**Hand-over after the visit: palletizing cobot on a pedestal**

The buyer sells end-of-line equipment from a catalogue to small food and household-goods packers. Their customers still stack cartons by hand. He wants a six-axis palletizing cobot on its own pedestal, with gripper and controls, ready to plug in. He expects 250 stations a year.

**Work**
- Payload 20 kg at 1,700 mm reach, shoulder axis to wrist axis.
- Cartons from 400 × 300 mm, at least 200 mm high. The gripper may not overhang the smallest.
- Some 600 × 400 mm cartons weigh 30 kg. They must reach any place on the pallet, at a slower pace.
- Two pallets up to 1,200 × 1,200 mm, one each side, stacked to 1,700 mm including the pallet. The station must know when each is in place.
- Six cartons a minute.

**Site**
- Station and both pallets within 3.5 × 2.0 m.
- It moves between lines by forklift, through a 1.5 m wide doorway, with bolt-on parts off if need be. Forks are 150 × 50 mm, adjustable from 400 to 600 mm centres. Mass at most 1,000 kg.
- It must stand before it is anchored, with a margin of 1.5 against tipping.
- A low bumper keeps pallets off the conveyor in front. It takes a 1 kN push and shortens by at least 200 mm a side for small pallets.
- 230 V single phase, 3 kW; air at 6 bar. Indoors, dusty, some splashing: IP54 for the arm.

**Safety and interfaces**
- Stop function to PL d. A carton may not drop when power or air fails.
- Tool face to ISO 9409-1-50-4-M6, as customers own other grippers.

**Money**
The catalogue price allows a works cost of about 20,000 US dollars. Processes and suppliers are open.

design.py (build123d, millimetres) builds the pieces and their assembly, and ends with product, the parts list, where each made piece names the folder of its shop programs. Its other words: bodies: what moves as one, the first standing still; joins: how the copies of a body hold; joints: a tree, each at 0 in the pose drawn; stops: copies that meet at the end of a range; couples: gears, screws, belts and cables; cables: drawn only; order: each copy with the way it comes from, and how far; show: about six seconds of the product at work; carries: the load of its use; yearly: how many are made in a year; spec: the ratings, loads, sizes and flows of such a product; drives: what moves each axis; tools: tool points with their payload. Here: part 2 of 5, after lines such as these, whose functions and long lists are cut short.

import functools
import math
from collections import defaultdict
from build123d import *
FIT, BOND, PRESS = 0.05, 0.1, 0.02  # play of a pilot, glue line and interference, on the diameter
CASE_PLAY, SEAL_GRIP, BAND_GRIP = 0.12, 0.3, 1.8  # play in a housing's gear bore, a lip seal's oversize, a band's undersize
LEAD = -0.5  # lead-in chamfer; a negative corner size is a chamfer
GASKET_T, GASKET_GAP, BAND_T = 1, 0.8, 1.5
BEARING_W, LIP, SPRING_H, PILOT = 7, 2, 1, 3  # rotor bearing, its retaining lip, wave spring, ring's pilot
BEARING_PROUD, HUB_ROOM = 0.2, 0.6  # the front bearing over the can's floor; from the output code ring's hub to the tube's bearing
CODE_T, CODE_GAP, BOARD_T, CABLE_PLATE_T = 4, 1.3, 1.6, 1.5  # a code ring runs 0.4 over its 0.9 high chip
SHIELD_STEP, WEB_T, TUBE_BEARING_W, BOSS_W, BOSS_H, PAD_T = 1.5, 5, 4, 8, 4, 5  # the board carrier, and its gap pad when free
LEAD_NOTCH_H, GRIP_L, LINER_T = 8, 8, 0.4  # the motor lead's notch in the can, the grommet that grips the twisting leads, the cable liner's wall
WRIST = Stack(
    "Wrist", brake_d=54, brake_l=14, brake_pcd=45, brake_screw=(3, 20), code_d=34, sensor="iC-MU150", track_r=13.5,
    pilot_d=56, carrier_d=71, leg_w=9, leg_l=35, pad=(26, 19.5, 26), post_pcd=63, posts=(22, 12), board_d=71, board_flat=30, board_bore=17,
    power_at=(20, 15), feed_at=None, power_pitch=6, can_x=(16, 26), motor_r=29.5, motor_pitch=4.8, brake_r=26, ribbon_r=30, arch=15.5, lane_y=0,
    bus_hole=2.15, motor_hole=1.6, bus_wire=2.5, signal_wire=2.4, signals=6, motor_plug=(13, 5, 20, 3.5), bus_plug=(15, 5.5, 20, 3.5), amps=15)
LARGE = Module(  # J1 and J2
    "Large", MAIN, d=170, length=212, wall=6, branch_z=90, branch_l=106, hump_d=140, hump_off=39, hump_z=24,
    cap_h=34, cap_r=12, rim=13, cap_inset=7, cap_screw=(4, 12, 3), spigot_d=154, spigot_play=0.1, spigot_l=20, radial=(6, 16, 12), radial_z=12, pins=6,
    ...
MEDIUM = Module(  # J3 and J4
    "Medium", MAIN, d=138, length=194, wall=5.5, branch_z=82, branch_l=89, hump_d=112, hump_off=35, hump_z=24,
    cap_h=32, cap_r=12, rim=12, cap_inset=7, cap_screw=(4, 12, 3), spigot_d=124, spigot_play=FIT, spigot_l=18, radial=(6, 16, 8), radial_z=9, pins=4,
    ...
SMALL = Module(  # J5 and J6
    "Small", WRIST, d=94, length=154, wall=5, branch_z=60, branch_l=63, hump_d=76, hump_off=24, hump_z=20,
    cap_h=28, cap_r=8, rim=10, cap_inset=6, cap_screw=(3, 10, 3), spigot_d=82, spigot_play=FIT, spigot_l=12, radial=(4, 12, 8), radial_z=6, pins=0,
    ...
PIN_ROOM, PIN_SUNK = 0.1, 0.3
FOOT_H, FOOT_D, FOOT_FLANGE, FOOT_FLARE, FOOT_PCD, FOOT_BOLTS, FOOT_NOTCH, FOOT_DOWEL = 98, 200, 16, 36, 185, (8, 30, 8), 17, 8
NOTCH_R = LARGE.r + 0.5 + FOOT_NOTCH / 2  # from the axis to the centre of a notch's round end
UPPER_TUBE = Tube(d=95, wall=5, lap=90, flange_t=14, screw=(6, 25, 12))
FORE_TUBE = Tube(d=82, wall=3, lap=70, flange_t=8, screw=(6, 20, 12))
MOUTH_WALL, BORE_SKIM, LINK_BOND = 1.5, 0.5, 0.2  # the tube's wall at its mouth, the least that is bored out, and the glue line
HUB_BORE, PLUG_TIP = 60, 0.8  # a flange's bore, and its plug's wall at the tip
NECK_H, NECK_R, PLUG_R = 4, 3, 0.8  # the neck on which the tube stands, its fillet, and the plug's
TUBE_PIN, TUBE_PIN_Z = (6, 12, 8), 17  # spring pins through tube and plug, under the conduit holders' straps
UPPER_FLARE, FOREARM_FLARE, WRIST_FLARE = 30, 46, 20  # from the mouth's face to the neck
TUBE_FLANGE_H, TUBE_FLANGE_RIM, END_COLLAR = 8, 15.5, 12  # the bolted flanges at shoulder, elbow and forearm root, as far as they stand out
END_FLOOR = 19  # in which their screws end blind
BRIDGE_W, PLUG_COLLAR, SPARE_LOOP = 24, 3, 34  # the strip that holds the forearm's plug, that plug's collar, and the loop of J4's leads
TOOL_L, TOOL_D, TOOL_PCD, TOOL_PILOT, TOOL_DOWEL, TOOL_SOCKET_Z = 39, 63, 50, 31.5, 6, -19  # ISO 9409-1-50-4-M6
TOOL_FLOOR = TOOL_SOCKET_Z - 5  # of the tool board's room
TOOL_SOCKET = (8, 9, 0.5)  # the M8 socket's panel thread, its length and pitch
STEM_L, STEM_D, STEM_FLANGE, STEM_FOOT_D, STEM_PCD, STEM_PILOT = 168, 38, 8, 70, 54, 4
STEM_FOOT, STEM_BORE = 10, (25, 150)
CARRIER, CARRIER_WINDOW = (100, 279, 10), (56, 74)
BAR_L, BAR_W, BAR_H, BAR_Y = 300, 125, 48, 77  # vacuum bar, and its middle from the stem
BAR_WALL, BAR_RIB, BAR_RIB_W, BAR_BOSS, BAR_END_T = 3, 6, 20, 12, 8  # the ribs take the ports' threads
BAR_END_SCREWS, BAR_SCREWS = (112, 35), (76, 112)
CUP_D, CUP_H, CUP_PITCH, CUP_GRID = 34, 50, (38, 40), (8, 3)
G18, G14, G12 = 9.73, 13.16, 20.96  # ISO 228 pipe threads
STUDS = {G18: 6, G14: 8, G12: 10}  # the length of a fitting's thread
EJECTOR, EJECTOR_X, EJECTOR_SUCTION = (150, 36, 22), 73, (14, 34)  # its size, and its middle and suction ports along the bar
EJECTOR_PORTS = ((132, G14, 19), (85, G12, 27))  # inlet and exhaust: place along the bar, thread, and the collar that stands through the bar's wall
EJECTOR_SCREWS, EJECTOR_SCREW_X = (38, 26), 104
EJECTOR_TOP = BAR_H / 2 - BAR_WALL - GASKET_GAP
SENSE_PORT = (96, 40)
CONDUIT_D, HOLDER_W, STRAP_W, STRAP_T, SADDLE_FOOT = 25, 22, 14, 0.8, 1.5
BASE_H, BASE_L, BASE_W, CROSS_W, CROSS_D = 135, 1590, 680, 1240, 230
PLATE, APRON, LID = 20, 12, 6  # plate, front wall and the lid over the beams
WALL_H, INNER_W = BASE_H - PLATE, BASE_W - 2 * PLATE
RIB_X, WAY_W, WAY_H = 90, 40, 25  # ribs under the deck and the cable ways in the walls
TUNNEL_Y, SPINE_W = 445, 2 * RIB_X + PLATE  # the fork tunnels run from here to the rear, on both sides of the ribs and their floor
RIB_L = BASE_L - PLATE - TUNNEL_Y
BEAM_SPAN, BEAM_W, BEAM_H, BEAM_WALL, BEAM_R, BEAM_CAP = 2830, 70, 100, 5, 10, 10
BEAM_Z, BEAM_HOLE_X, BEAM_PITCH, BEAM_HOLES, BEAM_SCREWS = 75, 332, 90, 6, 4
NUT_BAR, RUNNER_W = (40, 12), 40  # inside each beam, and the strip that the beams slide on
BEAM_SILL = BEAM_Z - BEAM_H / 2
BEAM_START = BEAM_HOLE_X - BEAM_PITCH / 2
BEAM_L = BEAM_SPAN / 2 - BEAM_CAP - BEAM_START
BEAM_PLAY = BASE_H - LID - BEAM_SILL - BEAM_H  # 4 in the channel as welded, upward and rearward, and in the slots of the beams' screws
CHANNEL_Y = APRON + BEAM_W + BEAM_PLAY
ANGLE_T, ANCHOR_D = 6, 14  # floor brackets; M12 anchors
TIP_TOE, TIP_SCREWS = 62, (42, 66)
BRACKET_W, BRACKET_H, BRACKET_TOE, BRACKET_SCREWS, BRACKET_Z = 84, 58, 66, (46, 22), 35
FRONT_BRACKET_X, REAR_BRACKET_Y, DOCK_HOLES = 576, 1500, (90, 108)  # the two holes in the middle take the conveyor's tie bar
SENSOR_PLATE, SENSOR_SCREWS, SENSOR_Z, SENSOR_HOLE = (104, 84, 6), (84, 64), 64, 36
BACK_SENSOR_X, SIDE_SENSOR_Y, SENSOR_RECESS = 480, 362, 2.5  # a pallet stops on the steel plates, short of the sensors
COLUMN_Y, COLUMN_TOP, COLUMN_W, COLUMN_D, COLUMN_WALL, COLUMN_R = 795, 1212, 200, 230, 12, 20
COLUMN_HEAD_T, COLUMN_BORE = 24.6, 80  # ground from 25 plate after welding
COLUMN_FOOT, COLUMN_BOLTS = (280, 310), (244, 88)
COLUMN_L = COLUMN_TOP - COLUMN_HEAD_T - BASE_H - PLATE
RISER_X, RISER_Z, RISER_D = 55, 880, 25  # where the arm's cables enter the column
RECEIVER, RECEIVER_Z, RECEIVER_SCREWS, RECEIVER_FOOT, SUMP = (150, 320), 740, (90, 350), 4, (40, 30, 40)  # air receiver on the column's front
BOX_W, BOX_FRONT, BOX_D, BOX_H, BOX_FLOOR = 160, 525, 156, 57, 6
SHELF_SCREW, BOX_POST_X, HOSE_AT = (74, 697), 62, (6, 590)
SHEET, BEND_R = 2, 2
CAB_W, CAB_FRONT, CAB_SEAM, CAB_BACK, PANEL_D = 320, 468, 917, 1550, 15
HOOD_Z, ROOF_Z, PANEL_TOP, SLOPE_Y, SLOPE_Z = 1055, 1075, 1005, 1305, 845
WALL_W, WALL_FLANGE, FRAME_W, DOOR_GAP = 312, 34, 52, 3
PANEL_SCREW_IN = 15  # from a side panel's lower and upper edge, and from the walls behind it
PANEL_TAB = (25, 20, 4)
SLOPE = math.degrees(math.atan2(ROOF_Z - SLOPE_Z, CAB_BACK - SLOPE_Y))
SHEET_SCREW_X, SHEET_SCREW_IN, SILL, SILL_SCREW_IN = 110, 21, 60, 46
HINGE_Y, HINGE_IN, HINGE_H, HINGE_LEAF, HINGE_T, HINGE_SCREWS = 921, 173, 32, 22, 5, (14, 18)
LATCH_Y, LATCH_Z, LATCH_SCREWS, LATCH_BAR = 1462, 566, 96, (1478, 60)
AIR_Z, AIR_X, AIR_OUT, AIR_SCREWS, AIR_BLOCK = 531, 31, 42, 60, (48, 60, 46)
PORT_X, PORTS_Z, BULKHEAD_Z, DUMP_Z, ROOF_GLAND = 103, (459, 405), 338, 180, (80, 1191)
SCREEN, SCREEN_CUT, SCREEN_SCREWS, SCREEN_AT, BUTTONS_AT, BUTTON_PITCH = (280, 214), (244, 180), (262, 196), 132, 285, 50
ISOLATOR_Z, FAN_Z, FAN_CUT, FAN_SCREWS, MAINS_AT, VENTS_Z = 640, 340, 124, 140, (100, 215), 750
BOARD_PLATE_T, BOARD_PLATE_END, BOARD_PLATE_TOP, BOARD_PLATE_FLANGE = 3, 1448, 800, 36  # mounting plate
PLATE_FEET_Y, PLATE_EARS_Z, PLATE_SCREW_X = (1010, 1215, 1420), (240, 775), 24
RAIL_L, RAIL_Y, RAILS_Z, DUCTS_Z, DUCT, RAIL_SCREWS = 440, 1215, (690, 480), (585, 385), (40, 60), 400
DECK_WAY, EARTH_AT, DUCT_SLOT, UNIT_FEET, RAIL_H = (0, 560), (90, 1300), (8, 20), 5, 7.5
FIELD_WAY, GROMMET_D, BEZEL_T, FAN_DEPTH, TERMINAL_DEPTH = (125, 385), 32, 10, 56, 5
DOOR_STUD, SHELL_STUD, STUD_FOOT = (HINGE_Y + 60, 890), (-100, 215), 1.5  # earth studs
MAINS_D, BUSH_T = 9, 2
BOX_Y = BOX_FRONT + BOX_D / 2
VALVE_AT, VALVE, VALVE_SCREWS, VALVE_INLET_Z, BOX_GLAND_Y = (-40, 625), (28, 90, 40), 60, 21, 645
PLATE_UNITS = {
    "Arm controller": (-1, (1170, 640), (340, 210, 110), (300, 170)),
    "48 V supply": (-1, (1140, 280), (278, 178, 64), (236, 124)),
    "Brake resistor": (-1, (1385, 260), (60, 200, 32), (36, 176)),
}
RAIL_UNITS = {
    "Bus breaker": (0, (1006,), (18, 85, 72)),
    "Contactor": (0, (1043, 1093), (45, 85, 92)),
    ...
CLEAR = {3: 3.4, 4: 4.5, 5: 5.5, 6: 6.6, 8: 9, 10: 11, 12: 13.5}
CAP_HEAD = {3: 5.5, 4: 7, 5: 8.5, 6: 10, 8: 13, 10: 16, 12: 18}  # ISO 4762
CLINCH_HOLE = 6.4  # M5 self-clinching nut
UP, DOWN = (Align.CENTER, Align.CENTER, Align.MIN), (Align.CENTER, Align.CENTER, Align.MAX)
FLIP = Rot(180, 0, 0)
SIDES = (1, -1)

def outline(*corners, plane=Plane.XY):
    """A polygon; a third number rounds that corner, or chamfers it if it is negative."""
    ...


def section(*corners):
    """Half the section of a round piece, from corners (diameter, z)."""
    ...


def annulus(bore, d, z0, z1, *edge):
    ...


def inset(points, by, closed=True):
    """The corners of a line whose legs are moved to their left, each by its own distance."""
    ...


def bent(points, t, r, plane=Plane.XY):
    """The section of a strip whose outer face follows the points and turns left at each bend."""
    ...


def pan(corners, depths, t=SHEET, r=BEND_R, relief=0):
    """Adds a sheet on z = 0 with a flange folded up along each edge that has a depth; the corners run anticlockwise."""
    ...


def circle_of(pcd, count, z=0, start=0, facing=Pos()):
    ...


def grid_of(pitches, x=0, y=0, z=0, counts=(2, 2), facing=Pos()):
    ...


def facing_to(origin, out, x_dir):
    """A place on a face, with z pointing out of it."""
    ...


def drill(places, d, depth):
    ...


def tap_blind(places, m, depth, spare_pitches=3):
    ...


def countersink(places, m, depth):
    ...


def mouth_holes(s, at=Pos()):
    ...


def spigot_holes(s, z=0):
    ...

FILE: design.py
def make_code_ring(s, bore):
    """Pressed lightly to its shoulder; a puller grips the groove in its rim."""
    d = s.stack.code_d
    with BuildPart() as p:
        revolve(annulus(bore, d, 0, CODE_T, -0.2), Axis.Z)
        revolve(annulus(d - 3, d + 1, CODE_T / 3, 2 * CODE_T / 3), Axis.Z, mode=Mode.SUBTRACT)
    return p.part


def make_output_code_ring(s):
    """Its hub keeps the tube's bearing in its seat when the carrier is warm."""
    with BuildPart() as p:
        add(make_code_ring(s, s.tube_seat))
        revolve(annulus(s.tube_seat + 0.4, s.tube_seat + 2, CODE_T, s.web_z - HUB_ROOM - s.output_code_z), Axis.Z)
    return p.part


def make_cable_liner(s):
    with BuildPart() as p:
        revolve(annulus(s.tube_bore - 2 * (BOND + LINER_T), s.tube_bore - 2 * BOND, s.recess_z, s.web_top), Axis.Z)
    return p.part


def make_lead_bush(s):
    """Keeps the motor's wires off the edges of their hole."""
    with BuildPart() as p:
        revolve(annulus(s.lead_d - 1.5, s.lead_d + SEAL_GRIP, s.can_end - s.step_z, 0, -0.2), Axis.Z)
    return p.part


def make_cable_grip(stack, leads):
    """A split grommet in the drive board's bore; it takes the twist and the pull of the leads through the shaft off their solder joints."""
    with BuildPart() as p:
        revolve(section((0, 0), (stack.board_bore + SEAL_GRIP, 0, LEAD), (stack.board_bore + SEAL_GRIP, GRIP_L, LEAD), (0, GRIP_L)), Axis.Z)
        drill(grid_of((0, leads.bus_plug[3]), z=GRIP_L, counts=(1, 3)), leads.signal_wire - 0.2, GRIP_L)
    return p.part


def make_gap_pad(stack):
    """At its free thickness, under the bridge's transistors."""
    width, inner, outer = stack.pad
    with BuildPart() as p:
        with Locations(((inner + outer) / 2, 0, 0)):
            Box(outer - inner, width, PAD_T)
    return p.part


def make_plug(size, wire):
    """A keyed in-line plug and its socket, latched together; the wires run along z."""
    width, thickness, length, pitch = size
    with BuildPart() as p:
        Box(thickness, width, length, align=UP)
        chamfer(p.edges().filter_by(Axis.Z).group_by(Axis.Y)[0], thickness / 4)
        with BuildSketch(Plane.XY.offset(length / 2)):
            Rectangle(thickness, width)
            Rectangle(thickness - 1, width - 1, mode=Mode.SUBTRACT)
        extrude(amount=0.25, both=True, mode=Mode.SUBTRACT)
        drill(grid_of((0, pitch), z=length, counts=(1, 3)) + grid_of((0, pitch), counts=(1, 3), facing=FLIP), wire, 2)
    return p.part


def make_spacer(length, m=3, across=5.5):
    """A hexagon spacer standing on z = 0, with a stud below and a tapped hole above."""
    with BuildPart() as p:
        with BuildSketch():
            RegularPolygon(across / 2, 6, major_radius=False)
        extrude(amount=length)
        Cylinder(m / 2, 5, align=DOWN)
        drill([Pos(0, 0, length)], m, min(7, length - 1))
    return p.part


# ================================================================ foot, links and tool flange
def mouth_corners(s):
    """The corners of a turned mouth, from the bottom of its bore round to the full diameter."""
    return [(s.spigot_d, -s.spigot_l), (s.spigot_d, 0, LEAD), (s.d - 2 * BAND_T, 0), (s.d - 2 * BAND_T, -s.spigot_l), (s.d, -s.spigot_l)]


def foot_bolts(z):
    return circle_of(FOOT_PCD, FOOT_BOLTS[2], z, 180 / FOOT_BOLTS[2])


def foot_dowels(z, facing=Pos()):
    return circle_of(FOOT_PCD - 14, 2, z, 90, facing)


def make_foot():
    s, bore = LARGE, LARGE.spigot_d - 8
    with BuildPart() as p:
        revolve(section(
            *mouth_corners(s), (s.d, FOOT_FLARE - FOOT_H, 20), (FOOT_D, FOOT_FLANGE + 2 - FOOT_H, 3), (FOOT_D, -FOOT_H, LEAD), (bore, -FOOT_H, LEAD), (bore, -s.spigot_l)), Axis.Z)
        mouth_holes(s)
        with BuildSketch(Plane.XY.offset(FOOT_FLANGE - FOOT_H)):
            with PolarLocations(NOTCH_R + FOOT_NOTCH / 2, FOOT_BOLTS[2], 180 / FOOT_BOLTS[2]):
                SlotCenterToCenter(FOOT_NOTCH, FOOT_NOTCH)
        extrude(amount=FOOT_FLARE, mode=Mode.SUBTRACT)
        drill(foot_bolts(FOOT_FLANGE - FOOT_H), CLEAR[FOOT_BOLTS[0]], FOOT_FLANGE)
        drill(foot_dowels(-FOOT_H, FLIP), FOOT_DOWEL + FIT, 12)
    return p.part


def taper(tube, z):
    """The diameter to which a tube is bored, at z from its mouth."""
    wall = MOUTH_WALL + (tube.wall - BORE_SKIM - MOUTH_WALL) * z / tube.lap
    return tube.d - 2 * wall


def tube_pins(tube):
    """The pins round a tube whose mouth is at z = 0."""
    return circle_of(tube.d, TUBE_PIN[2], TUBE_PIN_Z, 180 / TUBE_PIN[2], Rot(0, 90, 0))


def tube_pin_holes(tube, at=Pos()):
    drill([at * place for place in tube_pins(tube)], TUBE_PIN[0] + PIN_ROOM, (tube.d - HUB_BORE) / 2 + 1)


def tube_mouth(tube):
    """The corners of a bored end, from the mouth in to the drawn bore."""
    return [(taper(tube, 0), 0, LINK_BOND / 2 - PLUG_R), (taper(tube, tube.lap), tube.lap), (tube.d - 2 * tube.wall, tube.lap + 10 * BORE_SKIM)]


def make_link_tube(tube, length):
    near = tube_mouth(tube)
    far = [(d, length - z, *edge) for d, z, *edge in near[::-1]]
    with BuildPart() as p:
        revolve(section((tube.d, 0), *near, *far, (tube.d, length)), Axis.Z)
        for end in (Pos(), Pos(0, 0, length) * FLIP):
            tube_pin_holes(tube, end)
    return p.part


def tube_plug(tube, z):
    """The corners of a neck that begins at z, and of the plug on it, over its tip to half way down its bore."""
    z, (root, middle, tip) = z + NECK_H, (taper(tube, k * tube.lap / 2) - 2 * LINK_BOND for k in range(3))
    return [(tube.d, z), (root, z, PLUG_R), (tip, z + tube.lap, -0.3), (tip - 2 * PLUG_TIP, z + tube.lap), (middle - 2 * tube.wall, z + tube.lap / 2)]


def spigot_corners(s):
    front = 0.3 - s.spigot_l
    return [(s.recess_d, front), (s.spigot_d - s.spigot_play, front, LEAD), (s.spigot_d - s.spigot_play, 0), (s.d, 0)]


def tube_screws(tube, z, facing=Pos()):
    return circle_of(tube.d + TUBE_FLANGE_RIM + 1.5, tube.screw[2], z, 180 / tube.screw[2], facing)


def tap_for_flange(tube, z, facing=Pos()):
    tap_blind(tube_screws(tube, z, facing), tube.screw[0], tube.screw[1] - tube.flange_t + 1.5)


def bridge_screws(z, facing=Pos()):
    return circle_of((HUB_BORE + FORE_TUBE.d) / 2, 2, z, 0, facing)


def make_tube_flange(tube):
    """The screws' heads bear on z = 0. Its plug is bonded and pinned into the tube, and its pilot centres it on the piece that it is screwed to."""
    d, face = tube.d + 2 * TUBE_FLANGE_RIM, -tube.flange_t
    with BuildPart() as p:
        revolve(section(
            (HUB_BORE, face - PILOT, 2 * LEAD), (tube.d - FIT, face - PILOT, LEAD), (tube.d - FIT, face), (d, face, LEAD), (d, 0, 2 * LEAD),
            (tube.d, 0, NECK_R), *tube_plug(tube, 0), (HUB_BORE, NECK_H)), Axis.Z)
        drill(tube_screws(tube, 0), CLEAR[tube.screw[0]], tube.flange_t)
        tube_pin_holes(tube, Pos(0, 0, NECK_H))
        if tube is FORE_TUBE:
            tap_blind(bridge_screws(face - PILOT, FLIP), 3, 6)
    return p.part


def make_upper_end(s):
    """A flared end of the upper arm: its spigot enters a branch, and the tube's flange is screwed into a recess in its face."""
    tube, face = UPPER_TUBE, UPPER_FLARE - TUBE_FLANGE_H
    rim, seat = tube.d + 2 * TUBE_FLANGE_RIM, UPPER_FLARE - tube.flange_t
    with BuildPart() as p:
        revolve(section(
            *spigot_corners(s), (s.d, END_COLLAR, 3), (rim + 3, face), (rim + 0.5, face), (rim + 0.5, seat),
            (tube.d, seat, LEAD), (tube.d, seat - END_FLOOR), (s.recess_d, seat - END_FLOOR, 2)), Axis.Z)
        spigot_holes(s)
        tap_for_flange(tube, seat)
    return p.part


def make_forearm_root():
    s, d, face = MEDIUM, FORE_TUBE.d, FORE_TUBE.flange_t - FOREARM_FLARE
    with BuildPart() as p:
        revolve(section(
            *mouth_corners(s), (s.d, -s.spigot_l - END_COLLAR, 3), (d + 2 * TUBE_FLANGE_RIM + 2, face), (d, face, LEAD),
            (d, face + END_FLOOR), (s.spigot_d - 10, face + END_FLOOR), (s.spigot_d - 10, -s.spigot_l)), Axis.Z)
        mouth_holes(s)
        tap_for_flange(FORE_TUBE, face, FLIP)
    return p.part


def make_plug_bridge():
    """Lies across the forearm flange's bore; the forearm's plug is latched into its window, so that the leads beyond can't pull at J4's."""
    width, thickness = WRIST.bus_plug[:2]
    with BuildPart() as p:
        with BuildSketch():
            SlotOverall(FORE_TUBE.d - 1, BRIDGE_W)
            Rectangle(thickness + 0.3, width + 0.3, mode=Mode.SUBTRACT)
        extrude(amount=CABLE_PLATE_T)
        drill(bridge_screws(CABLE_PLATE_T), CLEAR[3], CABLE_PLATE_T)
    return p.part


def make_panel_plug():
    """The wrist's bus plug with a collar, and a sprung barb on each narrow side."""
    width, thickness, length, _ = WRIST.bus_plug
    under = length - PLUG_COLLAR - CABLE_PLATE_T - 0.1
    with BuildPart() as p:
        add(make_plug(WRIST.bus_plug, WRIST.bus_wire))
        with BuildSketch(Plane.XY.offset(length)):
            Rectangle(thickness + 3, width + 3)
            Rectangle(thickness - 2, width - 2, mode=Mode.SUBTRACT)
        extrude(amount=-PLUG_COLLAR)
        for side in SIDES:
            extrude(outline((side * width / 2, under), (side * (width / 2 + 0.6), under), (side * width / 2, under - 4), plane=Plane.YZ), 1, both=True)
    return p.part


def make_wrist_end():
    """A flared end: its spigot enters J5's branch, and its plug is bonded and pinned into the forearm."""
    s, tube = SMALL, FORE_TUBE
    with BuildPart() as p:
        revolve(section(*spigot_corners(s), (s.d, WRIST_FLARE / 4, 3), (tube.d, WRIST_FLARE, NECK_R), *tube_plug(tube, WRIST_FLARE), (s.recess_d, WRIST_FLARE + NECK_H)), Axis.Z)
        spigot_holes(s)
        tube_pin_holes(tube, Pos(0, 0, WRIST_FLARE + NECK_H))
    return p.part


def tool_screws(z, facing=FLIP):
    return circle_of(TOOL_PCD, 4, z, 45, facing)


def tool_socket():
    return Rot(0, 0, 270) * Pos(SMALL.r + 0.05, 0, TOOL_SOCKET_Z) * Rot(0, 90, 0)


def make_tool_flange():
    """The face is ISO 9409-1-50-4-M6."""
    s, room, floor = SMALL, SMALL.spigot_d - 10, TOOL_FLOOR
    with BuildPart() as p:
        revolve(section(
            *mouth_corners(s), (s.d, floor - 1, 3), (TOOL_D, 4 - TOOL_L), (TOOL_D, -TOOL_L, LEAD), (TOOL_PILOT, -TOOL_L, LEAD), (TOOL_PILOT, floor), (room, floor), (room, -s.spigot_l)), Axis.Z)
        mouth_holes(s)
        tap_blind(tool_screws(-TOOL_L), 6, 9.5)
        drill([Pos(TOOL_PCD / 2, 0, -TOOL_L) * FLIP], TOOL_DOWEL, 8)
        drill([tool_socket()], TOOL_SOCKET[0], s.r - room / 2 + 1)
    return p.part


def make_blanking_plug():
    """Shuts the tool flange's pilot bore from within, so that the tool board stays sealed with no tool on."""
    d = TOOL_PILOT + SEAL_GRIP
    with BuildPart() as p:
        revolve(section((0, 1), (d + 4, 1), (d + 4, 0), (d, 0), (d, -5, LEAD), (d - 4, -5), (d - 4, -0.5), (0, -0.5)), Axis.Z)
    return p.part


def make_tool_socket():
    """An M8 socket to IEC 61076-2-104 under its cap: 24 V, 0 V, two outputs and four inputs."""
    m, length, _ = TOOL_SOCKET
    with BuildPart() as p:
        revolve(section((0, -length / 2), (5, -length / 2), (5, -length), (m, -length, LEAD), (m, 0), (10, 0), (10, 4), (m, 4), (m, 4.5), (11, 4.5), (11, 8, LEAD), (0, 8)), Axis.Z)
    return p.part


# ================================================================ gripper
def stem_screws(z):
    return circle_of(STEM_PCD, 4, z, 0, FLIP)


def bar_screws(y, z):
    return grid_of(BAR_SCREWS, 0, y, z)


def make_stem():
    with BuildPart() as p:
        revolve(section(
            (0, STEM_PILOT), (TOOL_PILOT - FIT, STEM_PILOT, LEAD), (TOOL_PILOT - FIT, 0), (TOOL_D, 0, LEAD), (TOOL_D, -STEM_FLANGE), (STEM_D, -STEM_FLANGE),
            (STEM_D, STEM_FOOT - STEM_L), (STEM_FOOT_D, STEM_FOOT - STEM_L), (STEM_FOOT_D, -STEM_L, LEAD), (0, -STEM_L)), Axis.Z)
        drill(tool_screws(0, Pos()), CLEAR[6], STEM_FLANGE)
        drill([Pos(TOOL_PCD / 2, 0, 0)], TOOL_DOWEL + FIT, STEM_FLANGE)
        drill([Pos(0, 0, -STEM_L) * FLIP], *STEM_BORE)
        drill(stem_screws(-STEM_L), 6, STEM_FOOT)
        drill(tool_screws(-STEM_L), CAP_HEAD[6] + 1, STEM_FOOT)  # the upper screws and their driver pass here
    return p.part


def make_carrier():
    width, length, t = CARRIER
    with BuildPart() as p:
        with BuildSketch():
            RectangleRounded(width, length, 5)
            with GridLocations(0, 2 * BAR_Y, 1, 2):
                RectangleRounded(*CARRIER_WINDOW, 8, mode=Mode.SUBTRACT)
        extrude(amount=t)
        countersink(stem_screws(0), 6, t)
        for side in SIDES:
            drill(bar_screws(side * BAR_Y, t), CLEAR[5], t)
    return p.part


def cup_places():
    return grid_of(CUP_PITCH, z=-BAR_H / 2, counts=CUP_GRID, facing=FLIP)


def bar_ports():
    """Air inlet and exhaust of the ejector."""
    return [Pos(x, 0, BAR_H / 2) for x, _, _ in EJECTOR_PORTS]


def ejector_screws(z):
    return grid_of(EJECTOR_SCREWS, EJECTOR_SCREW_X, 0, z, (3, 2))


def ejector_holes(z, depth):
    """For the ejector's collars and screws."""
    for x, _, collar in EJECTOR_PORTS:
        drill([Pos(x, 0, z)], collar + 1, depth)
    drill(ejector_screws(z), CLEAR[4], depth)


def sense_port():
    """Leads the bar's vacuum to its switch."""
    return Pos(*SENSE_PORT, BAR_H / 2)


def bar_chamber():
    """The vacuum chamber's section: a rib over each row of cups, a flat roof over the ejector, and in each corner a boss in which the screws end blind."""
    y, z, rib_z = BAR_W / 2 - BAR_WALL, BAR_H / 2 - BAR_WALL, BAR_H / 2 - BAR_RIB
    yb, zb, outer, inner = BAR_W / 2 - BAR_BOSS, BAR_H / 2 - BAR_BOSS, CUP_PITCH[1] - 8, BAR_RIB_W / 2
    quarter = [(y, zb, 2), (yb, zb, 3), (yb, rib_z, 2), (outer, rib_z, 1), (outer, z, 1), (inner, z, 1), (inner, rib_z, 1)]
    roof, floor = (part + [(-a, b, r) for a, b, r in part[::-1]] for part in (quarter[:-2], quarter))
    return outline(*roof, *[(-a, -b, r) for a, b, r in floor])


def bar_end(side):
    return facing_to((side * BAR_L / 2, 0, 0), (side, 0, 0), (0, 1, 0))


def make_vacuum_bar():
    with BuildPart() as p:
        with BuildSketch(Plane.YZ):
            RectangleRounded(BAR_W, BAR_H, 2)
            add(bar_chamber(), mode=Mode.SUBTRACT)
        extrude(amount=BAR_L / 2, both=True)
        drill(cup_places() + [sense_port()], G18, BAR_RIB)
        tap_blind(bar_screws(0, BAR_H / 2), 5, 7)
        ejector_holes(BAR_H / 2, BAR_WALL)
        tap_blind([bar_end(side) * at for side in SIDES for at in grid_of(BAR_END_SCREWS)], 4, 9)
    return p.part


def make_bar_end():
    with BuildPart() as p:
        with BuildSketch():
            RectangleRounded(BAR_W, BAR_H, 2)
        extrude(amount=BAR_END_T)
        countersink(grid_of(BAR_END_SCREWS, z=BAR_END_T), 4, BAR_END_T)
    return p.part


def make_bar_gasket():
    with BuildPart() as p:
        with BuildSketch():
            RectangleRounded(BAR_W, BAR_H, 2)
            add(bar_chamber(), mode=Mode.SUBTRACT)
        extrude(amount=GASKET_T)
        drill(grid_of(BAR_END_SCREWS, z=GASKET_T), CLEAR[4], GASKET_T)
    return p.part


def make_cup():
    """A bellows cup of two and a half folds on its G1/8 nipple, with a valve that shuts it when uncovered."""
    waist = CUP_D - 13
    folds = [(16, 9), (waist, 14), (CUP_D - 3, 23), (waist, 29), (CUP_D - 1, 35), (waist, 41), (CUP_D, CUP_H - 1.5), (CUP_D, CUP_H)]
    with BuildPart() as p:
        revolve(section((4, -6), (G18, -6), (G18, 0), (14, 0), (14, 9), *folds, (CUP_D - 2, CUP_H), (waist - 5, 41), (waist - 5, 16), (4, 16)), Axis.Z)
    return p.part


def make_ejector():
    """Multi-stage, screwed under the bar's roof, in one half of the bar. It draws through non-return flaps in its side,
    and its fitting and silencer seal on its own collars."""
    with BuildPart() as p:
        with Locations((EJECTOR_X, 0, EJECTOR_TOP)):
            Box(*EJECTOR, align=DOWN)
        fillet(p.edges().filter_by(Axis.X).group_by(Axis.Z)[0], 2)
        for port, (_, thread, collar) in zip(bar_ports(), EJECTOR_PORTS):
            with Locations(port):
                Cylinder(collar / 2, BAR_H / 2 - EJECTOR_TOP, align=DOWN)
            drill([port], thread, STUDS[thread] + 4)
        drill(ejector_screws(EJECTOR_TOP), 4, 10)
        drill([facing_to((x, -EJECTOR[1] / 2, EJECTOR_TOP - EJECTOR[2] / 2), (0, -1, 0), (1, 0, 0)) for x in EJECTOR_SUCTION], 12, EJECTOR[1])
    return p.part


def make_ejector_gasket():
    with BuildPart() as p:
        with Locations((EJECTOR_SCREW_X, 0, 0)):
            Box(2 * (EJECTOR_X + EJECTOR[0] / 2 - EJECTOR_SCREW_X), EJECTOR[1], GASKET_T, align=UP)
        ejector_holes(GASKET_T, GASKET_T)
    return p.part


def make_fitting(thread, height, bore):
    """A push-in fitting or silencer with its sealing washer."""
    body, stud = math.ceil(thread), STUDS[thread]
    with BuildPart() as p:
        with BuildSketch():
            RegularPolygon(body / 2 + 1.5, 6, major_radius=False)
        extrude(amount=5)
        revolve(section((0, -stud), (thread, -stud, LEAD), (thread, 0), (body, 0), (body, height, 1), (0, height)), Axis.Z)
        drill([Pos(0, 0, height)], bore, height + stud)
    return p.part


def make_strap(d):
    """It lies on the tube's far side, and rides over the saddle's foot; its tightening screw is left off."""
    with BuildPart() as p:
        with BuildSketch():
            with Locations((SADDLE_FOOT / 2, 0)):
                Circle((d + SADDLE_FOOT) / 2 + STRAP_T)
                Circle((d + SADDLE_FOOT) / 2, mode=Mode.SUBTRACT)
        extrude(amount=STRAP_W / 2, both=True)
    return p.part


def make_holder(d, standoff):
    """A saddle with an eye for the conduit, along x from the tube's axis."""
    strap = make_strap(d)
    with BuildPart() as p:
        with BuildSketch():
            with Locations((standoff, 0)):
                Circle(CONDUIT_D / 2 + 8)
            Rectangle(standoff, 18, align=(Align.MIN, Align.CENTER))
            Rectangle(d / 2 + 9, 44, align=(Align.MIN, Align.CENTER))
            Circle(d / 2, mode=Mode.SUBTRACT)
            with Locations((standoff, 0)):
                Circle(CONDUIT_D / 2 + 1, mode=Mode.SUBTRACT)
        extrude(amount=HOLDER_W / 2, both=True)
        add(strap, mode=Mode.SUBTRACT)
    return p.part


def make_tie(width):
    """A strap round the stem, with a loop for the conduit."""
    offset = (STEM_D + CONDUIT_D) / 2 + 2
    with BuildPart() as p:
        with BuildSketch():
            for grow, mode in ((1.5, Mode.ADD), (0, Mode.SUBTRACT)):
                Circle(STEM_D / 2 + grow, mode=mode)
                with Locations((offset, 0)):
                    Circle(CONDUIT_D / 2 + 0.5 + grow, mode=mode)
        extrude(amount=width / 2, both=True)
    return p.part


# ================================================================ base
def plate(t, *corners):
    extrude(outline(*corners), t)


def beam_holes():
    return [BEAM_HOLE_X + k * BEAM_PITCH for k in range(BEAM_HOLES)]


def column_bolts(y, z):
    return grid_of(COLUMN_BOLTS, 0, y, z, (2, 4))


def cabinet_screws(z):
    return [Pos(side * SHEET_SCREW_X, y, z) for y in (CAB_FRONT + SHEET + SILL_SCREW_IN, CAB_BACK - SILL_SCREW_IN) for side in SIDES]


def plate_feet(z):
    return [Pos(PLATE_SCREW_X, y, z) for y in PLATE_FEET_Y]


def bracket_screws(x, z):
    return grid_of(BRACKET_SCREWS, x, BRACKET_Z, z)


def sensor_seat(x, z=SENSOR_Z):
    drill([Pos(x, z, PLATE)], SENSOR_HOLE, PLATE)
    drill(grid_of(SENSOR_SCREWS, x, z, PLATE), 5, PLATE)


def cable_way(x, top):
    """A notch in a wall's upper edge, for cables and as a vent."""
    with Locations((x, top, 0)):
        Box(WAY_W, 2 * WAY_H, PLATE, align=UP, mode=Mode.SUBTRACT)

def make_deck():
    half = [(CROSS_W / 2, CHANNEL_Y), (CROSS_W / 2, CROSS_D), (BASE_W / 2, CROSS_D), (BASE_W / 2, BASE_L)]
    with BuildPart() as p:
        plate(PLATE, *half, *[(-x, y) for x, y in half[::-1]])
        drill(column_bolts(COLUMN_Y, PLATE), 12, PLATE)
        drill(cabinet_screws(PLATE) + plate_feet(PLATE) + [Pos(*EARTH_AT, PLATE)], 6, PLATE)
        drill([Pos(*DECK_WAY, PLATE)], WAY_W, PLATE)
    return p.part


def make_front_wall():
    with BuildPart() as p:
        Box(CROSS_W, BASE_H, APRON, align=(Align.CENTER, Align.MIN, Align.MIN))
        for side in SIDES:
            with BuildSketch():
                with Locations(*[(side * x, BEAM_Z) for x in beam_holes()[:BEAM_SCREWS]]):
                    SlotCenterToCenter(BEAM_PLAY, CLEAR[10], rotation=90)
            extrude(amount=APRON, mode=Mode.SUBTRACT)
            drill(bracket_screws(side * FRONT_BRACKET_X, APRON) + [Pos(side * DOCK_HOLES[0], DOCK_HOLES[1], APRON)], 8, APRON)
    return p.part


def make_channel_lid():
    with BuildPart() as p:
        Box(CROSS_W, CHANNEL_Y - APRON, LID, align=(Align.CENTER, Align.MIN, Align.MIN))
    return p.part


def make_crossbar_end():
    with BuildPart() as p:
        plate(PLATE, (APRON, 0), (CROSS_D, 0), (CROSS_D, WALL_H), (CHANNEL_Y, WALL_H), (CHANNEL_Y, BEAM_SILL), (APRON, BEAM_SILL))
    return p.part


def make_beam_runner():
    """Carries the beams at the height of their screws, however far they are pushed in."""
    with BuildPart() as p:
        Box(CROSS_W - 2 * PLATE, RUNNER_W, BEAM_SILL - PLATE, align=UP)
    return p.part


def make_crossbar_wall():
    with BuildPart() as p:
        Box(CROSS_W - 2 * PLATE, WALL_H - PLATE, PLATE, align=(Align.CENTER, Align.MIN, Align.MIN))
        cable_way(0, WALL_H - PLATE)
    return p.part


def make_crossbar_back():
    with BuildPart() as p:
        add(make_crossbar_wall())
        for side in SIDES:
            sensor_seat(side * BACK_SENSOR_X, SENSOR_Z - PLATE)
    return p.part


def make_stem_side():
    with BuildPart() as p:
        plate(PLATE, (CROSS_D, 0), (BASE_L, 0), (BASE_L, WALL_H), (CROSS_D, WALL_H))
        sensor_seat(SIDE_SENSOR_Y)
        drill(bracket_screws(REAR_BRACKET_Y, PLATE), 8, PLATE)
    return p.part


def make_pocket_wall():
    with BuildPart() as p:
        Box(INNER_W, WALL_H, PLATE, align=(Align.CENTER, Align.MIN, Align.MIN))
        cable_way(0, WALL_H)
    return p.part


def make_rear_wall():
    """Shuts the space between the ribs, and leaves the fork tunnels open."""
    with BuildPart() as p:
        Box(SPINE_W, WALL_H, PLATE, align=(Align.CENTER, Align.MIN, Align.MIN))
    return p.part


def make_front_floor():
    half = [(CROSS_W / 2 - PLATE, APRON), (CROSS_W / 2 - PLATE, CROSS_D), (INNER_W / 2, CROSS_D), (INNER_W / 2, TUNNEL_Y - PLATE)]
    with BuildPart() as p:
        plate(PLATE, *half, *[(-x, y) for x, y in half[::-1]])
    return p.part


def make_rear_floor():
    with BuildPart() as p:
        Box(SPINE_W, RIB_L, PLATE, align=(Align.CENTER, Align.MIN, Align.MIN))
    return p.part


def make_rib():
    """Stiffens the deck under column and cabinet, and is the inner wall of a fork tunnel."""
    with BuildPart() as p:
        Box(RIB_L, WALL_H - PLATE, PLATE, align=Align.MIN)
    return p.part


def make_beam():
    with BuildPart() as p:
        with BuildSketch(Plane.YZ):
            RectangleRounded(BEAM_W, BEAM_H, BEAM_R)
            RectangleRounded(BEAM_W - 2 * BEAM_WALL, BEAM_H - 2 * BEAM_WALL, BEAM_R - BEAM_WALL, mode=Mode.SUBTRACT)
        extrude(amount=BEAM_L)
        drill([Pos(x - BEAM_START, -BEAM_W / 2, 0) * Rot(90, 0, 0) for x in beam_holes()], CLEAR[10], BEAM_WALL)
    return p.part


def make_nut_bar():
    """Gives the beam's screws their thread."""
    width, t = NUT_BAR
    with BuildPart() as p:
        Box(beam_holes()[-1] - BEAM_START + width / 2, width, t, align=(Align.MIN, Align.CENTER, Align.MIN))
        drill([Pos(x - BEAM_START, 0, t) for x in beam_holes()], 10, t)
    return p.part


def make_beam_cap():
    with BuildPart() as p:
        with BuildSketch():
            RectangleRounded(BEAM_W, BEAM_H, BEAM_R)
        extrude(amount=BEAM_CAP)
        drill(grid_of(TIP_SCREWS, z=BEAM_CAP), 8, BEAM_CAP)
    return p.part


def floor_angle(width, height, toe):
    """An angle whose upright lies on z = 0 and whose toe, with the anchor's hole, lies on y = 0."""
    pan([(-width / 2, 0), (width / 2, 0), (width / 2, height), (-width / 2, height)], [toe, 0, 0, 0], ANGLE_T, ANGLE_T + 2)
    drill([Pos(0, ANGLE_T, toe - 20) * Rot(-90, 0, 0)], ANCHOR_D, ANGLE_T)


def make_tip_foot():
    with BuildPart() as p:
        floor_angle(BEAM_W, BEAM_Z + BEAM_H / 2, TIP_TOE)
        drill(grid_of(TIP_SCREWS, 0, BEAM_Z, ANGLE_T), CLEAR[8], ANGLE_T)
    return p.part


def make_floor_bracket():
    with BuildPart() as p:
        floor_angle(BRACKET_W, BRACKET_H, BRACKET_TOE)
        drill(bracket_screws(0, ANGLE_T), CLEAR[8], ANGLE_T)
    return p.part


def make_sensor_plate():
    width, height, t = SENSOR_PLATE
    with BuildPart() as p:
        with BuildSketch():
            RectangleRounded(width, height, 4)
        extrude(amount=t)
        countersink(grid_of(SENSOR_SCREWS, z=t), 5, t)
        drill([Pos(0, 0, t)], PANEL_UNITS["Pallet sensor"][0], t)
    return p.part


# ================================================================ column and valve box
def risers():
    return [facing_to((side * RISER_X, COLUMN_D / 2, RISER_Z - BASE_H - PLATE), (0, 1, 0), (1, 0, 0)) for side in SIDES]


RECEIVER_AT = facing_to((0, COLUMN_Y - COLUMN_D / 2, RECEIVER_Z), (0, -1, 0), (1, 0, 0))


def shelf_screws(z):
    return [Pos(side * SHELF_SCREW[0], SHELF_SCREW[1] - COLUMN_Y, z) for side in SIDES]


def box_posts(z):
    return [Pos(side * BOX_POST_X, BOX_Y - COLUMN_Y, z) for side in SIDES]


def make_column():
    with BuildPart() as p:
        with BuildSketch():
            RectangleRounded(COLUMN_W, COLUMN_D, COLUMN_R)
            RectangleRounded(COLUMN_W - 2 * COLUMN_WALL, COLUMN_D - 2 * COLUMN_WALL, COLUMN_R - COLUMN_WALL, mode=Mode.SUBTRACT)
        extrude(amount=COLUMN_L)
        drill(risers(), RISER_D, COLUMN_WALL)
        drill([Pos(0, -COLUMN_Y, -BASE_H - PLATE) * RECEIVER_AT * at for at in grid_of(RECEIVER_SCREWS)], 6, COLUMN_WALL)
    return p.part


def receiver_ports():
    """The inlet in the sump's front, the outlet above, and the drain at the lowest point, each with z pointing out of it."""
    d, length = RECEIVER
    axis = Pos(0, 0, d / 2 + 10)
    return axis * Pos(0, -length / 2 - 14, SUMP[1] / 2), axis * Pos(0, length / 2 + 20, 0) * Rot(-90, 0, 0), axis * Pos(0, -length / 2 - SUMP[2], 0) * Rot(90, 0, 0)


def gauge_port():
    """On a boss that faces the left side panel."""
    return Pos(-RECEIVER[0] / 2 - 6, 0, RECEIVER[0] / 2 + 10) * Rot(0, -90, 0)


def make_receiver():
    """A tank on two feet; the sump under it holds a pressure switch."""
    (d, length), (across_feet, along_feet) = RECEIVER, RECEIVER_SCREWS
    inlet, outlet, drain = receiver_ports()
    with BuildPart() as p:
        tank = section((0, 20), (20, 20), (20, 0), (0, 0)), section((0, 0), (d, 0, 40), (d, -length, 40), (0, -length))
        for half in tank:
            revolve(half.moved(outlet * Pos(0, 0, -20)), Axis(outlet.position, (0, 1, 0)))
        with Locations(drain):
            Box(*SUMP, align=DOWN)
        with Locations(gauge_port()):
            Cylinder(9, 10, align=DOWN)
        for side in SIDES:
            with Locations((0, side * (along_feet / 2 - 30), 0)):
                Box(across_feet + 24, 84, RECEIVER_FOOT, align=UP)
            with Locations((0, side * (length / 2 - 48), 0)):
                Box(across_feet, 6, d / 4, align=UP)
        drill(grid_of(RECEIVER_SCREWS, z=RECEIVER_FOOT), CLEAR[6], RECEIVER_FOOT)
        drill([inlet, outlet, drain], 10, 14)
        drill([gauge_port()], G18, STUDS[G18] + 2)
    return p.part


def make_receiver_gauge():
    with BuildPart() as p:
        revolve(section((0, -STUDS[G18]), (G18, -STUDS[G18], LEAD), (G18, 0), (14, 0), (14, 8), (40, 8, 2), (40, 30, 1), (36, 30), (36, 28), (0, 28)), Axis.Z)
    return p.part


def make_column_foot():
    with BuildPart() as p:
        with BuildSketch():
            RectangleRounded(*COLUMN_FOOT, 10)
        extrude(amount=PLATE)
        drill(column_bolts(0, PLATE), CLEAR[12], PLATE)
    return p.part


def make_column_head():
    with BuildPart() as p:
        with BuildSketch():
            RectangleRounded(COLUMN_W, COLUMN_D, COLUMN_R)
            Circle(COLUMN_BORE / 2, mode=Mode.SUBTRACT)
        extrude(amount=COLUMN_HEAD_T)
        tap_blind(foot_bolts(COLUMN_HEAD_T), FOOT_BOLTS[0], 16)
        drill(foot_dowels(COLUMN_HEAD_T), FOOT_DOWEL, COLUMN_HEAD_T)
        tap_blind(shelf_screws(COLUMN_HEAD_T), 6, 12)
    return p.part


def valve_screws(z):
    return grid_of((0, VALVE_SCREWS), VALVE_AT[0], VALVE_AT[1] - COLUMN_Y, z, (1, 2), FLIP)


def make_box_shelf():
    """Its origin is on the column's axis; its two ears reach round the arm's foot."""
    front, neck, back = BOX_FRONT - COLUMN_Y, -COLUMN_D / 2, SHELF_SCREW[1] - COLUMN_Y + 12
    half = [(BOX_W / 2, front, 4), (BOX_W / 2, neck), (BOX_W / 2 + 6, neck + 6), (BOX_W / 2 + 6, back, 4)]
    with BuildPart() as p:
        plate(BOX_FLOOR, *half, *[(-c[0], *c[1:]) for c in half[::-1]])
        drill([Pos(0, 0, BOX_FLOOR)], FOOT_D + 6, BOX_FLOOR)
        drill(shelf_screws(BOX_FLOOR), CLEAR[6], BOX_FLOOR)
        drill(box_posts(BOX_FLOOR), 4, BOX_FLOOR)
        drill(valve_screws(0), CLEAR[4], BOX_FLOOR)
        drill([Pos(HOSE_AT[0], HOSE_AT[1] - COLUMN_Y, BOX_FLOOR)], 20.5, BOX_FLOOR)
    return p.part


BOX_COVER = facing_to((0, BOX_Y, COLUMN_TOP + BOX_FLOOR + BOX_H), (0, 0, -1), (1, 0, 0))
BOX_BUTTON = facing_to((0, BOX_FRONT, COLUMN_TOP + BOX_FLOOR + BOX_H / 2), (0, -1, 0), (1, 0, 0))
BOX_GLAND = facing_to((-BOX_W / 2, BOX_GLAND_Y, COLUMN_TOP + BOX_FLOOR + BOX_H / 2 - 1), (-1, 0, 0), (0, 1, 0))


def pierce(piece, places, d, t=SHEET):
    """Holes through a sheet piece that stands at the place given, at places in the product."""
    drill([piece.inverse() * at for at in places], d, t)


def rectangle(width, height):
    return [(-width / 2, -height / 2), (width / 2, -height / 2), (width / 2, height / 2), (-width / 2, height / 2)]


def make_box_cover():
    with BuildPart() as p:
        pan(rectangle(BOX_W, BOX_D), [BOX_H] * 4)
        drill([Pos(side * BOX_POST_X, 0, SHEET) for side in SIDES], CLEAR[4], SHEET)
        pierce(BOX_COVER, [BOX_BUTTON], 22.5)
        pierce(BOX_COVER, [BOX_GLAND], 32.5)
    return p.part


def make_valve():
    """With an elbow over the hose's gland."""
    width, length, height = VALVE
    with BuildPart() as p:
        Box(width, length, height - 12, align=UP)
        with Locations((0, length / 2 - 16, 0)):
            Box(width - 6, 30, height, align=UP)
        with Locations((0, HOSE_AT[1] - VALVE_AT[1], VALVE_INLET_Z)):
            Cylinder(6, HOSE_AT[0] - VALVE_AT[0] + 3, rotation=(0, 90, 0), align=UP)
        drill(grid_of((0, VALVE_SCREWS), counts=(1, 2), facing=FLIP), 4, 10)
    return p.part


# ================================================================ cabinet
def across(y, z=0):
    """A plate that stands across the base with its back at y."""
    return facing_to((0, y, z), (0, -1, 0), (1, 0, 0))


def on_front(x, z):
    return facing_to((x, CAB_FRONT + SHEET, z), (0, -1, 0), (1, 0, 0))


def on_back(x, z):
    return facing_to((x, CAB_BACK, z), (0, 1, 0), (-1, 0, 0))


def on_slope(x, down):
    return Pos(x, SLOPE_Y, ROOF_Z) * Rot(-SLOPE, 0, 0) * Rot(0, 0, 180) * Pos(0, -down, 0)


def on_side(side, y, z):
    return facing_to((side * CAB_W / 2, y, z), (side, 0, 0), (0, side, 0))


def behind(places, t=SHEET):
    """The same places on a sheet's other face."""
    return [at * Pos(0, 0, -t) * FLIP for at in places]


def side_panel_at(side):
    return facing_to((side * CAB_W / 2, (CAB_FRONT + CAB_SEAM + SHEET) / 2, (BASE_H + PANEL_TOP) / 2), (-side, 0, 0), (0, -1, 0))


def door_at(side):
    return facing_to((side * CAB_W / 2, HINGE_Y, BASE_H), (-side, 0, 0), (0, -side, 0))


def hinge_screws(side, leaf):
    """leaf is -1 on the side panel and 1 on the door."""
    return [on_side(side, HINGE_Y + leaf * HINGE_SCREWS[0], z + k * HINGE_SCREWS[1] / 2) for z in HINGES_Z for k in SIDES]


def panel_screws(side):
    return [on_side(side, y + way * PANEL_SCREW_IN, z) for y, way in PANEL_WALLS for z in (BASE_H + PANEL_SCREW_IN, PANEL_TOP - PANEL_SCREW_IN)]


def latch_screws(side):
    return [on_side(side, LATCH_Y, LATCH_Z + k * LATCH_SCREWS / 2) for k in SIDES]


HINGES_Z = (BASE_H + HINGE_IN, PANEL_TOP - HINGE_IN)
PANEL_WALLS = (CAB_FRONT + 2 * SHEET, 1), (CAB_SEAM - SHEET, -1)  # the inner faces of cabinet face and partition, and the way they look
PROFILE = [(CAB_SEAM, BASE_H), (CAB_BACK, BASE_H), (CAB_BACK, SLOPE_Z), (SLOPE_Y, ROOF_Z), (CAB_SEAM, ROOF_Z)]
DOORWAY = inset(PROFILE, [0, FRAME_W, FRAME_W, ROOF_Z - PANEL_TOP, 0])
FACE_AT = facing_to((0, CAB_FRONT + SHEET, BASE_H), (0, 1, 0), (-1, 0, 0))
HOOD_AT = facing_to((0, CAB_SEAM - SHEET, HOOD_Z), (0, 0, -1), (1, 0, 0))
SHELL_AT = Pos(0, CAB_SEAM, BASE_H)
PLATE_AT = facing_to((-BOARD_PLATE_T / 2, CAB_SEAM, BASE_H), (1, 0, 0), (0, 1, 0))
HOOD_SCREWS = [Pos(side * SHEET_SCREW_X, CAB_FRONT + SHEET + SHEET_SCREW_IN, HOOD_Z) for side in SIDES]
HOOD_GLAND = Pos(*HOSE_AT, HOOD_Z)
AIR_MOUNTS = [on_front(side * AIR_SCREWS / 2, AIR_Z) for side in SIDES]
SIGNAL_PORTS = [on_front(side * PORT_X, z) for side in SIDES for z in PORTS_Z]
BULKHEAD, DUMP_VALVE, MAINS_GLAND = on_front(PORT_X, BULKHEAD_Z), on_front(-PORT_X, DUMP_Z), on_back(*MAINS_AT)
ROOF_GLANDS = [Pos(side * ROOF_GLAND[0], ROOF_GLAND[1], ROOF_Z) for side in SIDES]
BUTTONS = [on_slope((2.5 - k) * BUTTON_PITCH, BUTTONS_AT) for k in range(6)]  # stop, start, pause, reset, and the brake release's selector and key
SCREEN_MOUNTS = [on_slope(0, SCREEN_AT) * at for at in grid_of(SCREEN_SCREWS)]
FAN_MOUNTS = [on_back(0, FAN_Z) * at for at in grid_of((FAN_SCREWS, FAN_SCREWS))]
PLATE_EARS = [facing_to((PLATE_SCREW_X, CAB_SEAM + BOARD_PLATE_T, z), (0, 1, 0), (1, 0, 0)) for z in PLATE_EARS_Z]
DECK_EARTH, SHELL_EARTH = Pos(*EARTH_AT, BASE_H), behind([on_back(*SHELL_STUD)])[0]
DOOR_EARTHS = {side: behind([on_side(side, *DOOR_STUD)])[0] for side in SIDES}
WAYS = [across(CAB_SEAM - SHEET) * Pos(x, z, 0) for x, z in ((RISER_X, RISER_Z), (-RISER_X, RISER_Z), FIELD_WAY)]


def make_cabinet_face():
    height = HOOD_Z - SHEET - BASE_H
    with BuildPart() as p:
        pan([(-WALL_W / 2, 0), (WALL_W / 2, 0), (WALL_W / 2, height), (-WALL_W / 2, height)], [SILL, 0, WALL_FLANGE, 0])
        pierce(FACE_AT, cabinet_screws(BASE_H + SHEET)[:2], CLEAR[6])
        pierce(FACE_AT, [at * Pos(0, 0, -SHEET) for at in HOOD_SCREWS], CLINCH_HOLE)
        pierce(FACE_AT, AIR_MOUNTS, CLEAR[5])
        pierce(FACE_AT, SIGNAL_PORTS, 12.5)
        pierce(FACE_AT, [BULKHEAD], 20.5)
        pierce(FACE_AT, [DUMP_VALVE], 25.5)
    return p.part


def make_side_panel():
    with BuildPart() as p:
        pan(rectangle(CAB_SEAM + SHEET - CAB_FRONT, PANEL_TOP - BASE_H), [0, PANEL_D, 0, PANEL_D])
        pierce(side_panel_at(1), hinge_screws(1, -1), CLEAR[4])
        pierce(side_panel_at(1), panel_screws(1), CLEAR[5])
    return p.part


def make_panel_tab():
    """Welded on edge to the cabinet's face or partition; it takes a side panel's screw."""
    length, width, t = PANEL_TAB
    with BuildPart() as p:
        with Locations((-PANEL_SCREW_IN, 0, 0)):
            Box(length, width, t, align=(Align.MIN, Align.CENTER, Align.MIN))
        drill([Pos(0, 0, t)], 5, t)
    return p.part


def make_hood():
    length, depth = CAB_SEAM - SHEET - CAB_FRONT, HOOD_Z - PANEL_TOP
    with BuildPart() as p:
        pan([(-CAB_W / 2, 0), (CAB_W / 2, 0), (CAB_W / 2, length), (-CAB_W / 2, length)], [0, depth, depth, depth])
        with BuildSketch():
            RectangleRounded(COLUMN_W + 4, 2 * (CAB_SEAM - COLUMN_Y + COLUMN_D / 2), COLUMN_R + 2)
        extrude(amount=SHEET, mode=Mode.SUBTRACT)
        pierce(HOOD_AT, HOOD_SCREWS, CLEAR[5])
        pierce(HOOD_AT, [HOOD_GLAND], 20.5)
    return p.part


def make_partition():
    arch = COLUMN_FOOT[0] / 2 + 2
    half = [(arch, BASE_H + PLATE + 2), (arch, BASE_H), (WALL_W / 2, BASE_H), (WALL_W / 2, PANEL_TOP), (CAB_W / 2, PANEL_TOP), (CAB_W / 2, ROOF_Z)]
    with BuildPart() as p:
        plate(SHEET, *[(x, z - BASE_H) for x, z in half + [(-x, z) for x, z in half[::-1]]])
        pierce(across(CAB_SEAM, BASE_H), WAYS, GROMMET_D)
        drill([Pos(PLATE_SCREW_X, z - BASE_H, SHEET) for z in PLATE_EARS_Z], CLINCH_HOLE, SHEET)
    return p.part


def make_rear_shell():
    """Roof, sloped desk and back in one strip."""
    line = [(y - CAB_SEAM, z - BASE_H) for y, z in [(CAB_BACK - SILL, BASE_H), *PROFILE[1:]]]
    with BuildPart() as p:
        extrude(bent(line, SHEET, BEND_R, Plane.YZ), CAB_W / 2 - SHEET, both=True)
        for at, size in ((on_slope(0, SCREEN_AT), SCREEN_CUT), (on_back(0, FAN_Z), (FAN_CUT, FAN_CUT))):
            with Locations(SHELL_AT.inverse() * at):
                Box(*size, SHEET, align=DOWN, mode=Mode.SUBTRACT)
        with BuildSketch(Plane(SHELL_AT.inverse() * on_back(0, VENTS_Z))):
            with GridLocations(70, 11, 4, 11):
                SlotOverall(56, 5)
        extrude(amount=-SHEET, mode=Mode.SUBTRACT)
        pierce(SHELL_AT, SCREEN_MOUNTS, CLEAR[4])
        pierce(SHELL_AT, FAN_MOUNTS, CLINCH_HOLE)
        pierce(SHELL_AT, [*BUTTONS, on_back(0, ISOLATOR_Z)], 22.5)
        pierce(SHELL_AT, [MAINS_GLAND], 20.5)
        pierce(SHELL_AT, ROOF_GLANDS, 32.5)
        pierce(SHELL_AT, cabinet_screws(BASE_H + SHEET)[2:], CLEAR[6])
    return p.part


def make_door_frame():
    corners = [PROFILE[1], *[(*c, BEND_R + SHEET) for c in PROFILE[2:4]], PROFILE[4], *DOORWAY[:0:-1]]
    with BuildPart() as p:
        plate(SHEET, *[(c[0] - CAB_SEAM, c[1] - BASE_H, *c[2:]) for c in corners])
    return p.part


def make_door(side):
    """The left door; the right one is its mirror image."""
    leaf = inset(DOORWAY, [DOOR_GAP + 1, DOOR_GAP, DOOR_GAP, DOOR_GAP, 2 * DOOR_GAP])
    with BuildPart() as p:
        pan([(y - HINGE_Y, z - BASE_H) for y, z in leaf], [PANEL_D] * len(leaf), relief=SHEET)
        pierce(door_at(-1), hinge_screws(-1, 1) + latch_screws(-1), CLEAR[4])
        pierce(door_at(-1), [on_side(-1, LATCH_Y, LATCH_Z)], 22.5)
        if side > 0:
            mirror(about=Plane.YZ, mode=Mode.REPLACE)
    return p.part


def make_latch_bar():
    """Both doors shut against its legs, and their cams grip behind them."""
    x, reach = CAB_W / 2 - PANEL_D, CAB_BACK - SHEET - LATCH_BAR[0]
    with BuildPart() as p:
        pan(rectangle(2 * x, LATCH_BAR[1]), [0, reach, 0, reach])
    return p.part


def on_plate(side, y, z):
    return facing_to((side * BOARD_PLATE_T / 2, y, z), (side, 0, 0), (0, side, 0))


def rail_screws(z):
    return [on_plate(1, RAIL_Y + k * RAIL_SCREWS / 2, z) for k in SIDES]


def unit_screws(name):
    side, middle, _, spacing = PLATE_UNITS[name]
    return [on_plate(side, *middle) * at for at in grid_of(spacing)]


def make_mounting_plate():
    length, height, corner = BOARD_PLATE_END - CAB_SEAM, BOARD_PLATE_TOP - BASE_H, 62
    with BuildPart() as p:
        pan([(corner, 0), (length, 0), (length, height), (0, height), (0, corner)], [BOARD_PLATE_FLANGE, 0, 0, BOARD_PLATE_FLANGE, 0], BOARD_PLATE_T, BOARD_PLATE_T)
        pierce(PLATE_AT, plate_feet(BASE_H + BOARD_PLATE_T), CLEAR[6], BOARD_PLATE_T)
        pierce(PLATE_AT, PLATE_EARS + [at for name in PLATE_UNITS for at in unit_screws(name)], CLEAR[5], BOARD_PLATE_T)
        pierce(PLATE_AT, [at for z in RAILS_Z + DUCTS_Z for at in rail_screws(z)], CLINCH_HOLE, BOARD_PLATE_T)
    return p.part


# ---------------------------------------------------------------- bought parts of the station
def make_rail():
    """EN 60715 top-hat rail, 35 x 7.5."""
    half = [(13.5, 0), (13.5, RAIL_H - 1), (17.5, RAIL_H - 1), (17.5, RAIL_H), (12.5, RAIL_H), (12.5, 1)]
    with BuildPart() as p:
        extrude(outline(*half, *[(-y, z) for y, z in half[::-1]], plane=Plane.YZ), RAIL_L / 2, both=True)
        drill([Pos(k * RAIL_SCREWS / 2, 0, 1) for k in SIDES], CLEAR[5], 1)
    return p.part


def rail_terminals(name):
    """Lower and upper terminal of each way in turn."""
    width, height, depth = RAIL_UNITS[name][2]
    count = max(2, width // 11)
    return grid_of((width / count, 0.76 * height), z=0.65 * depth, counts=(count, 2))


def make_rail_unit(name):
    """A stepped case with terminals on its shoulders and a sprung claw behind each lip of the rail."""
    width, height, depth = RAIL_UNITS[name][2]
    shoulder = 0.65 * depth
    half = [(17.5, RAIL_H), (17.5, RAIL_H - 1), (16.9, RAIL_H - 1), (18.5, 3.5), (height / 2, 3.5), (height / 2, shoulder), (height / 4, shoulder), (height / 4, depth)]
    with BuildPart() as p:
        extrude(outline(*half, *[(-y, z) for y, z in half[::-1]], plane=Plane.YZ), width / 2, both=True)
        drill(rail_terminals(name), 6, TERMINAL_DEPTH)
    return p.part


def make_duct():
    width, depth = DUCT
    with BuildPart() as p:
        Box(RAIL_L, width, depth, align=UP)
        with Locations((0, 0, 2)):
            Box(RAIL_L, width - 3, depth, align=UP, mode=Mode.SUBTRACT)
        with Locations(*grid_of((DUCT_SLOT[1], 0), z=10, counts=(RAIL_L // DUCT_SLOT[1] - 1, 1))):
            Box(DUCT_SLOT[0], width, depth, align=UP, mode=Mode.SUBTRACT)
        drill([Pos(k * RAIL_SCREWS / 2, 0, 2) for k in SIDES], CLEAR[5], 2)
    return p.part


def make_plate_unit(name):
    """A vented case on four tapped feet."""
    _, _, (width, height, depth), spacing = PLATE_UNITS[name]
    with BuildPart() as p:
        with Locations((0, 0, UNIT_FEET)):
            Box(width, height, depth - UNIT_FEET, align=UP)
        with Locations(*grid_of(spacing)):
            Cylinder(8, UNIT_FEET, align=UP)
        with Locations(*grid_of((0, 14), z=depth, counts=(1, height // 20))):
            Box(0.6 * width, 5, 2, align=DOWN, mode=Mode.SUBTRACT)
        drill(grid_of(spacing, facing=FLIP), 5, 12)
    return p.part


def bezel(size, cut, depth):
    """Adds a unit that is set into a cut-out."""
    with BuildSketch() as rim:
        RectangleRounded(*size, 6)
    extrude(rim.sketch, BEZEL_T)
    Box(cut[0] - 3, cut[1] - 3, depth, align=DOWN)


def make_touch_panel():
    with BuildPart() as p:
        bezel(SCREEN, SCREEN_CUT, 42)
        with Locations((0, 0, BEZEL_T)):
            Box(SCREEN_CUT[0] - 8, SCREEN_CUT[1] - 16, 1, align=DOWN, mode=Mode.SUBTRACT)
        drill(grid_of(SCREEN_SCREWS, facing=FLIP), 4, 8)
    return p.part


def make_filter_fan():
    """Louvres, and behind them the fan's duct round its hub."""
    with BuildPart() as p:
        bezel((FAN_SCREWS + 16,) * 2, (FAN_CUT,) * 2, FAN_DEPTH)
        with Locations(*grid_of((0, 12), z=BEZEL_T, counts=(1, 9))):
            Box(FAN_CUT - 12, 6, BEZEL_T, align=DOWN, mode=Mode.SUBTRACT)
        revolve(annulus(44, FAN_CUT - 10, -FAN_DEPTH, 0), Axis.Z, mode=Mode.SUBTRACT)
        drill(grid_of((FAN_SCREWS, FAN_SCREWS), z=BEZEL_T), CLEAR[5], BEZEL_T)
    return p.part


def make_grommet():
    rim, barb = GROMMET_D + 7, GROMMET_D + 2
    with BuildPart() as p:
        revolve(section((RISER_D, 2, 1), (rim, 2, 1), (rim, 0), (GROMMET_D, 0), (GROMMET_D, -SHEET), (barb, -SHEET), (GROMMET_D - 2, -SHEET - 4), (RISER_D, -SHEET - 4, 1)), Axis.Z)
    return p.part


def make_bush(hole, length):
    """Lines a cable's hole in thick steel."""
    bore, d = hole - 2 * BUSH_T, hole + 2 * SEAL_GRIP
    with BuildPart() as p:
        revolve(section((bore, 1.5), (hole + 6, 1.5), (hole + 6, 0), (d, 0), (d, -length, LEAD), (bore, -length)), Axis.Z)
    return p.part
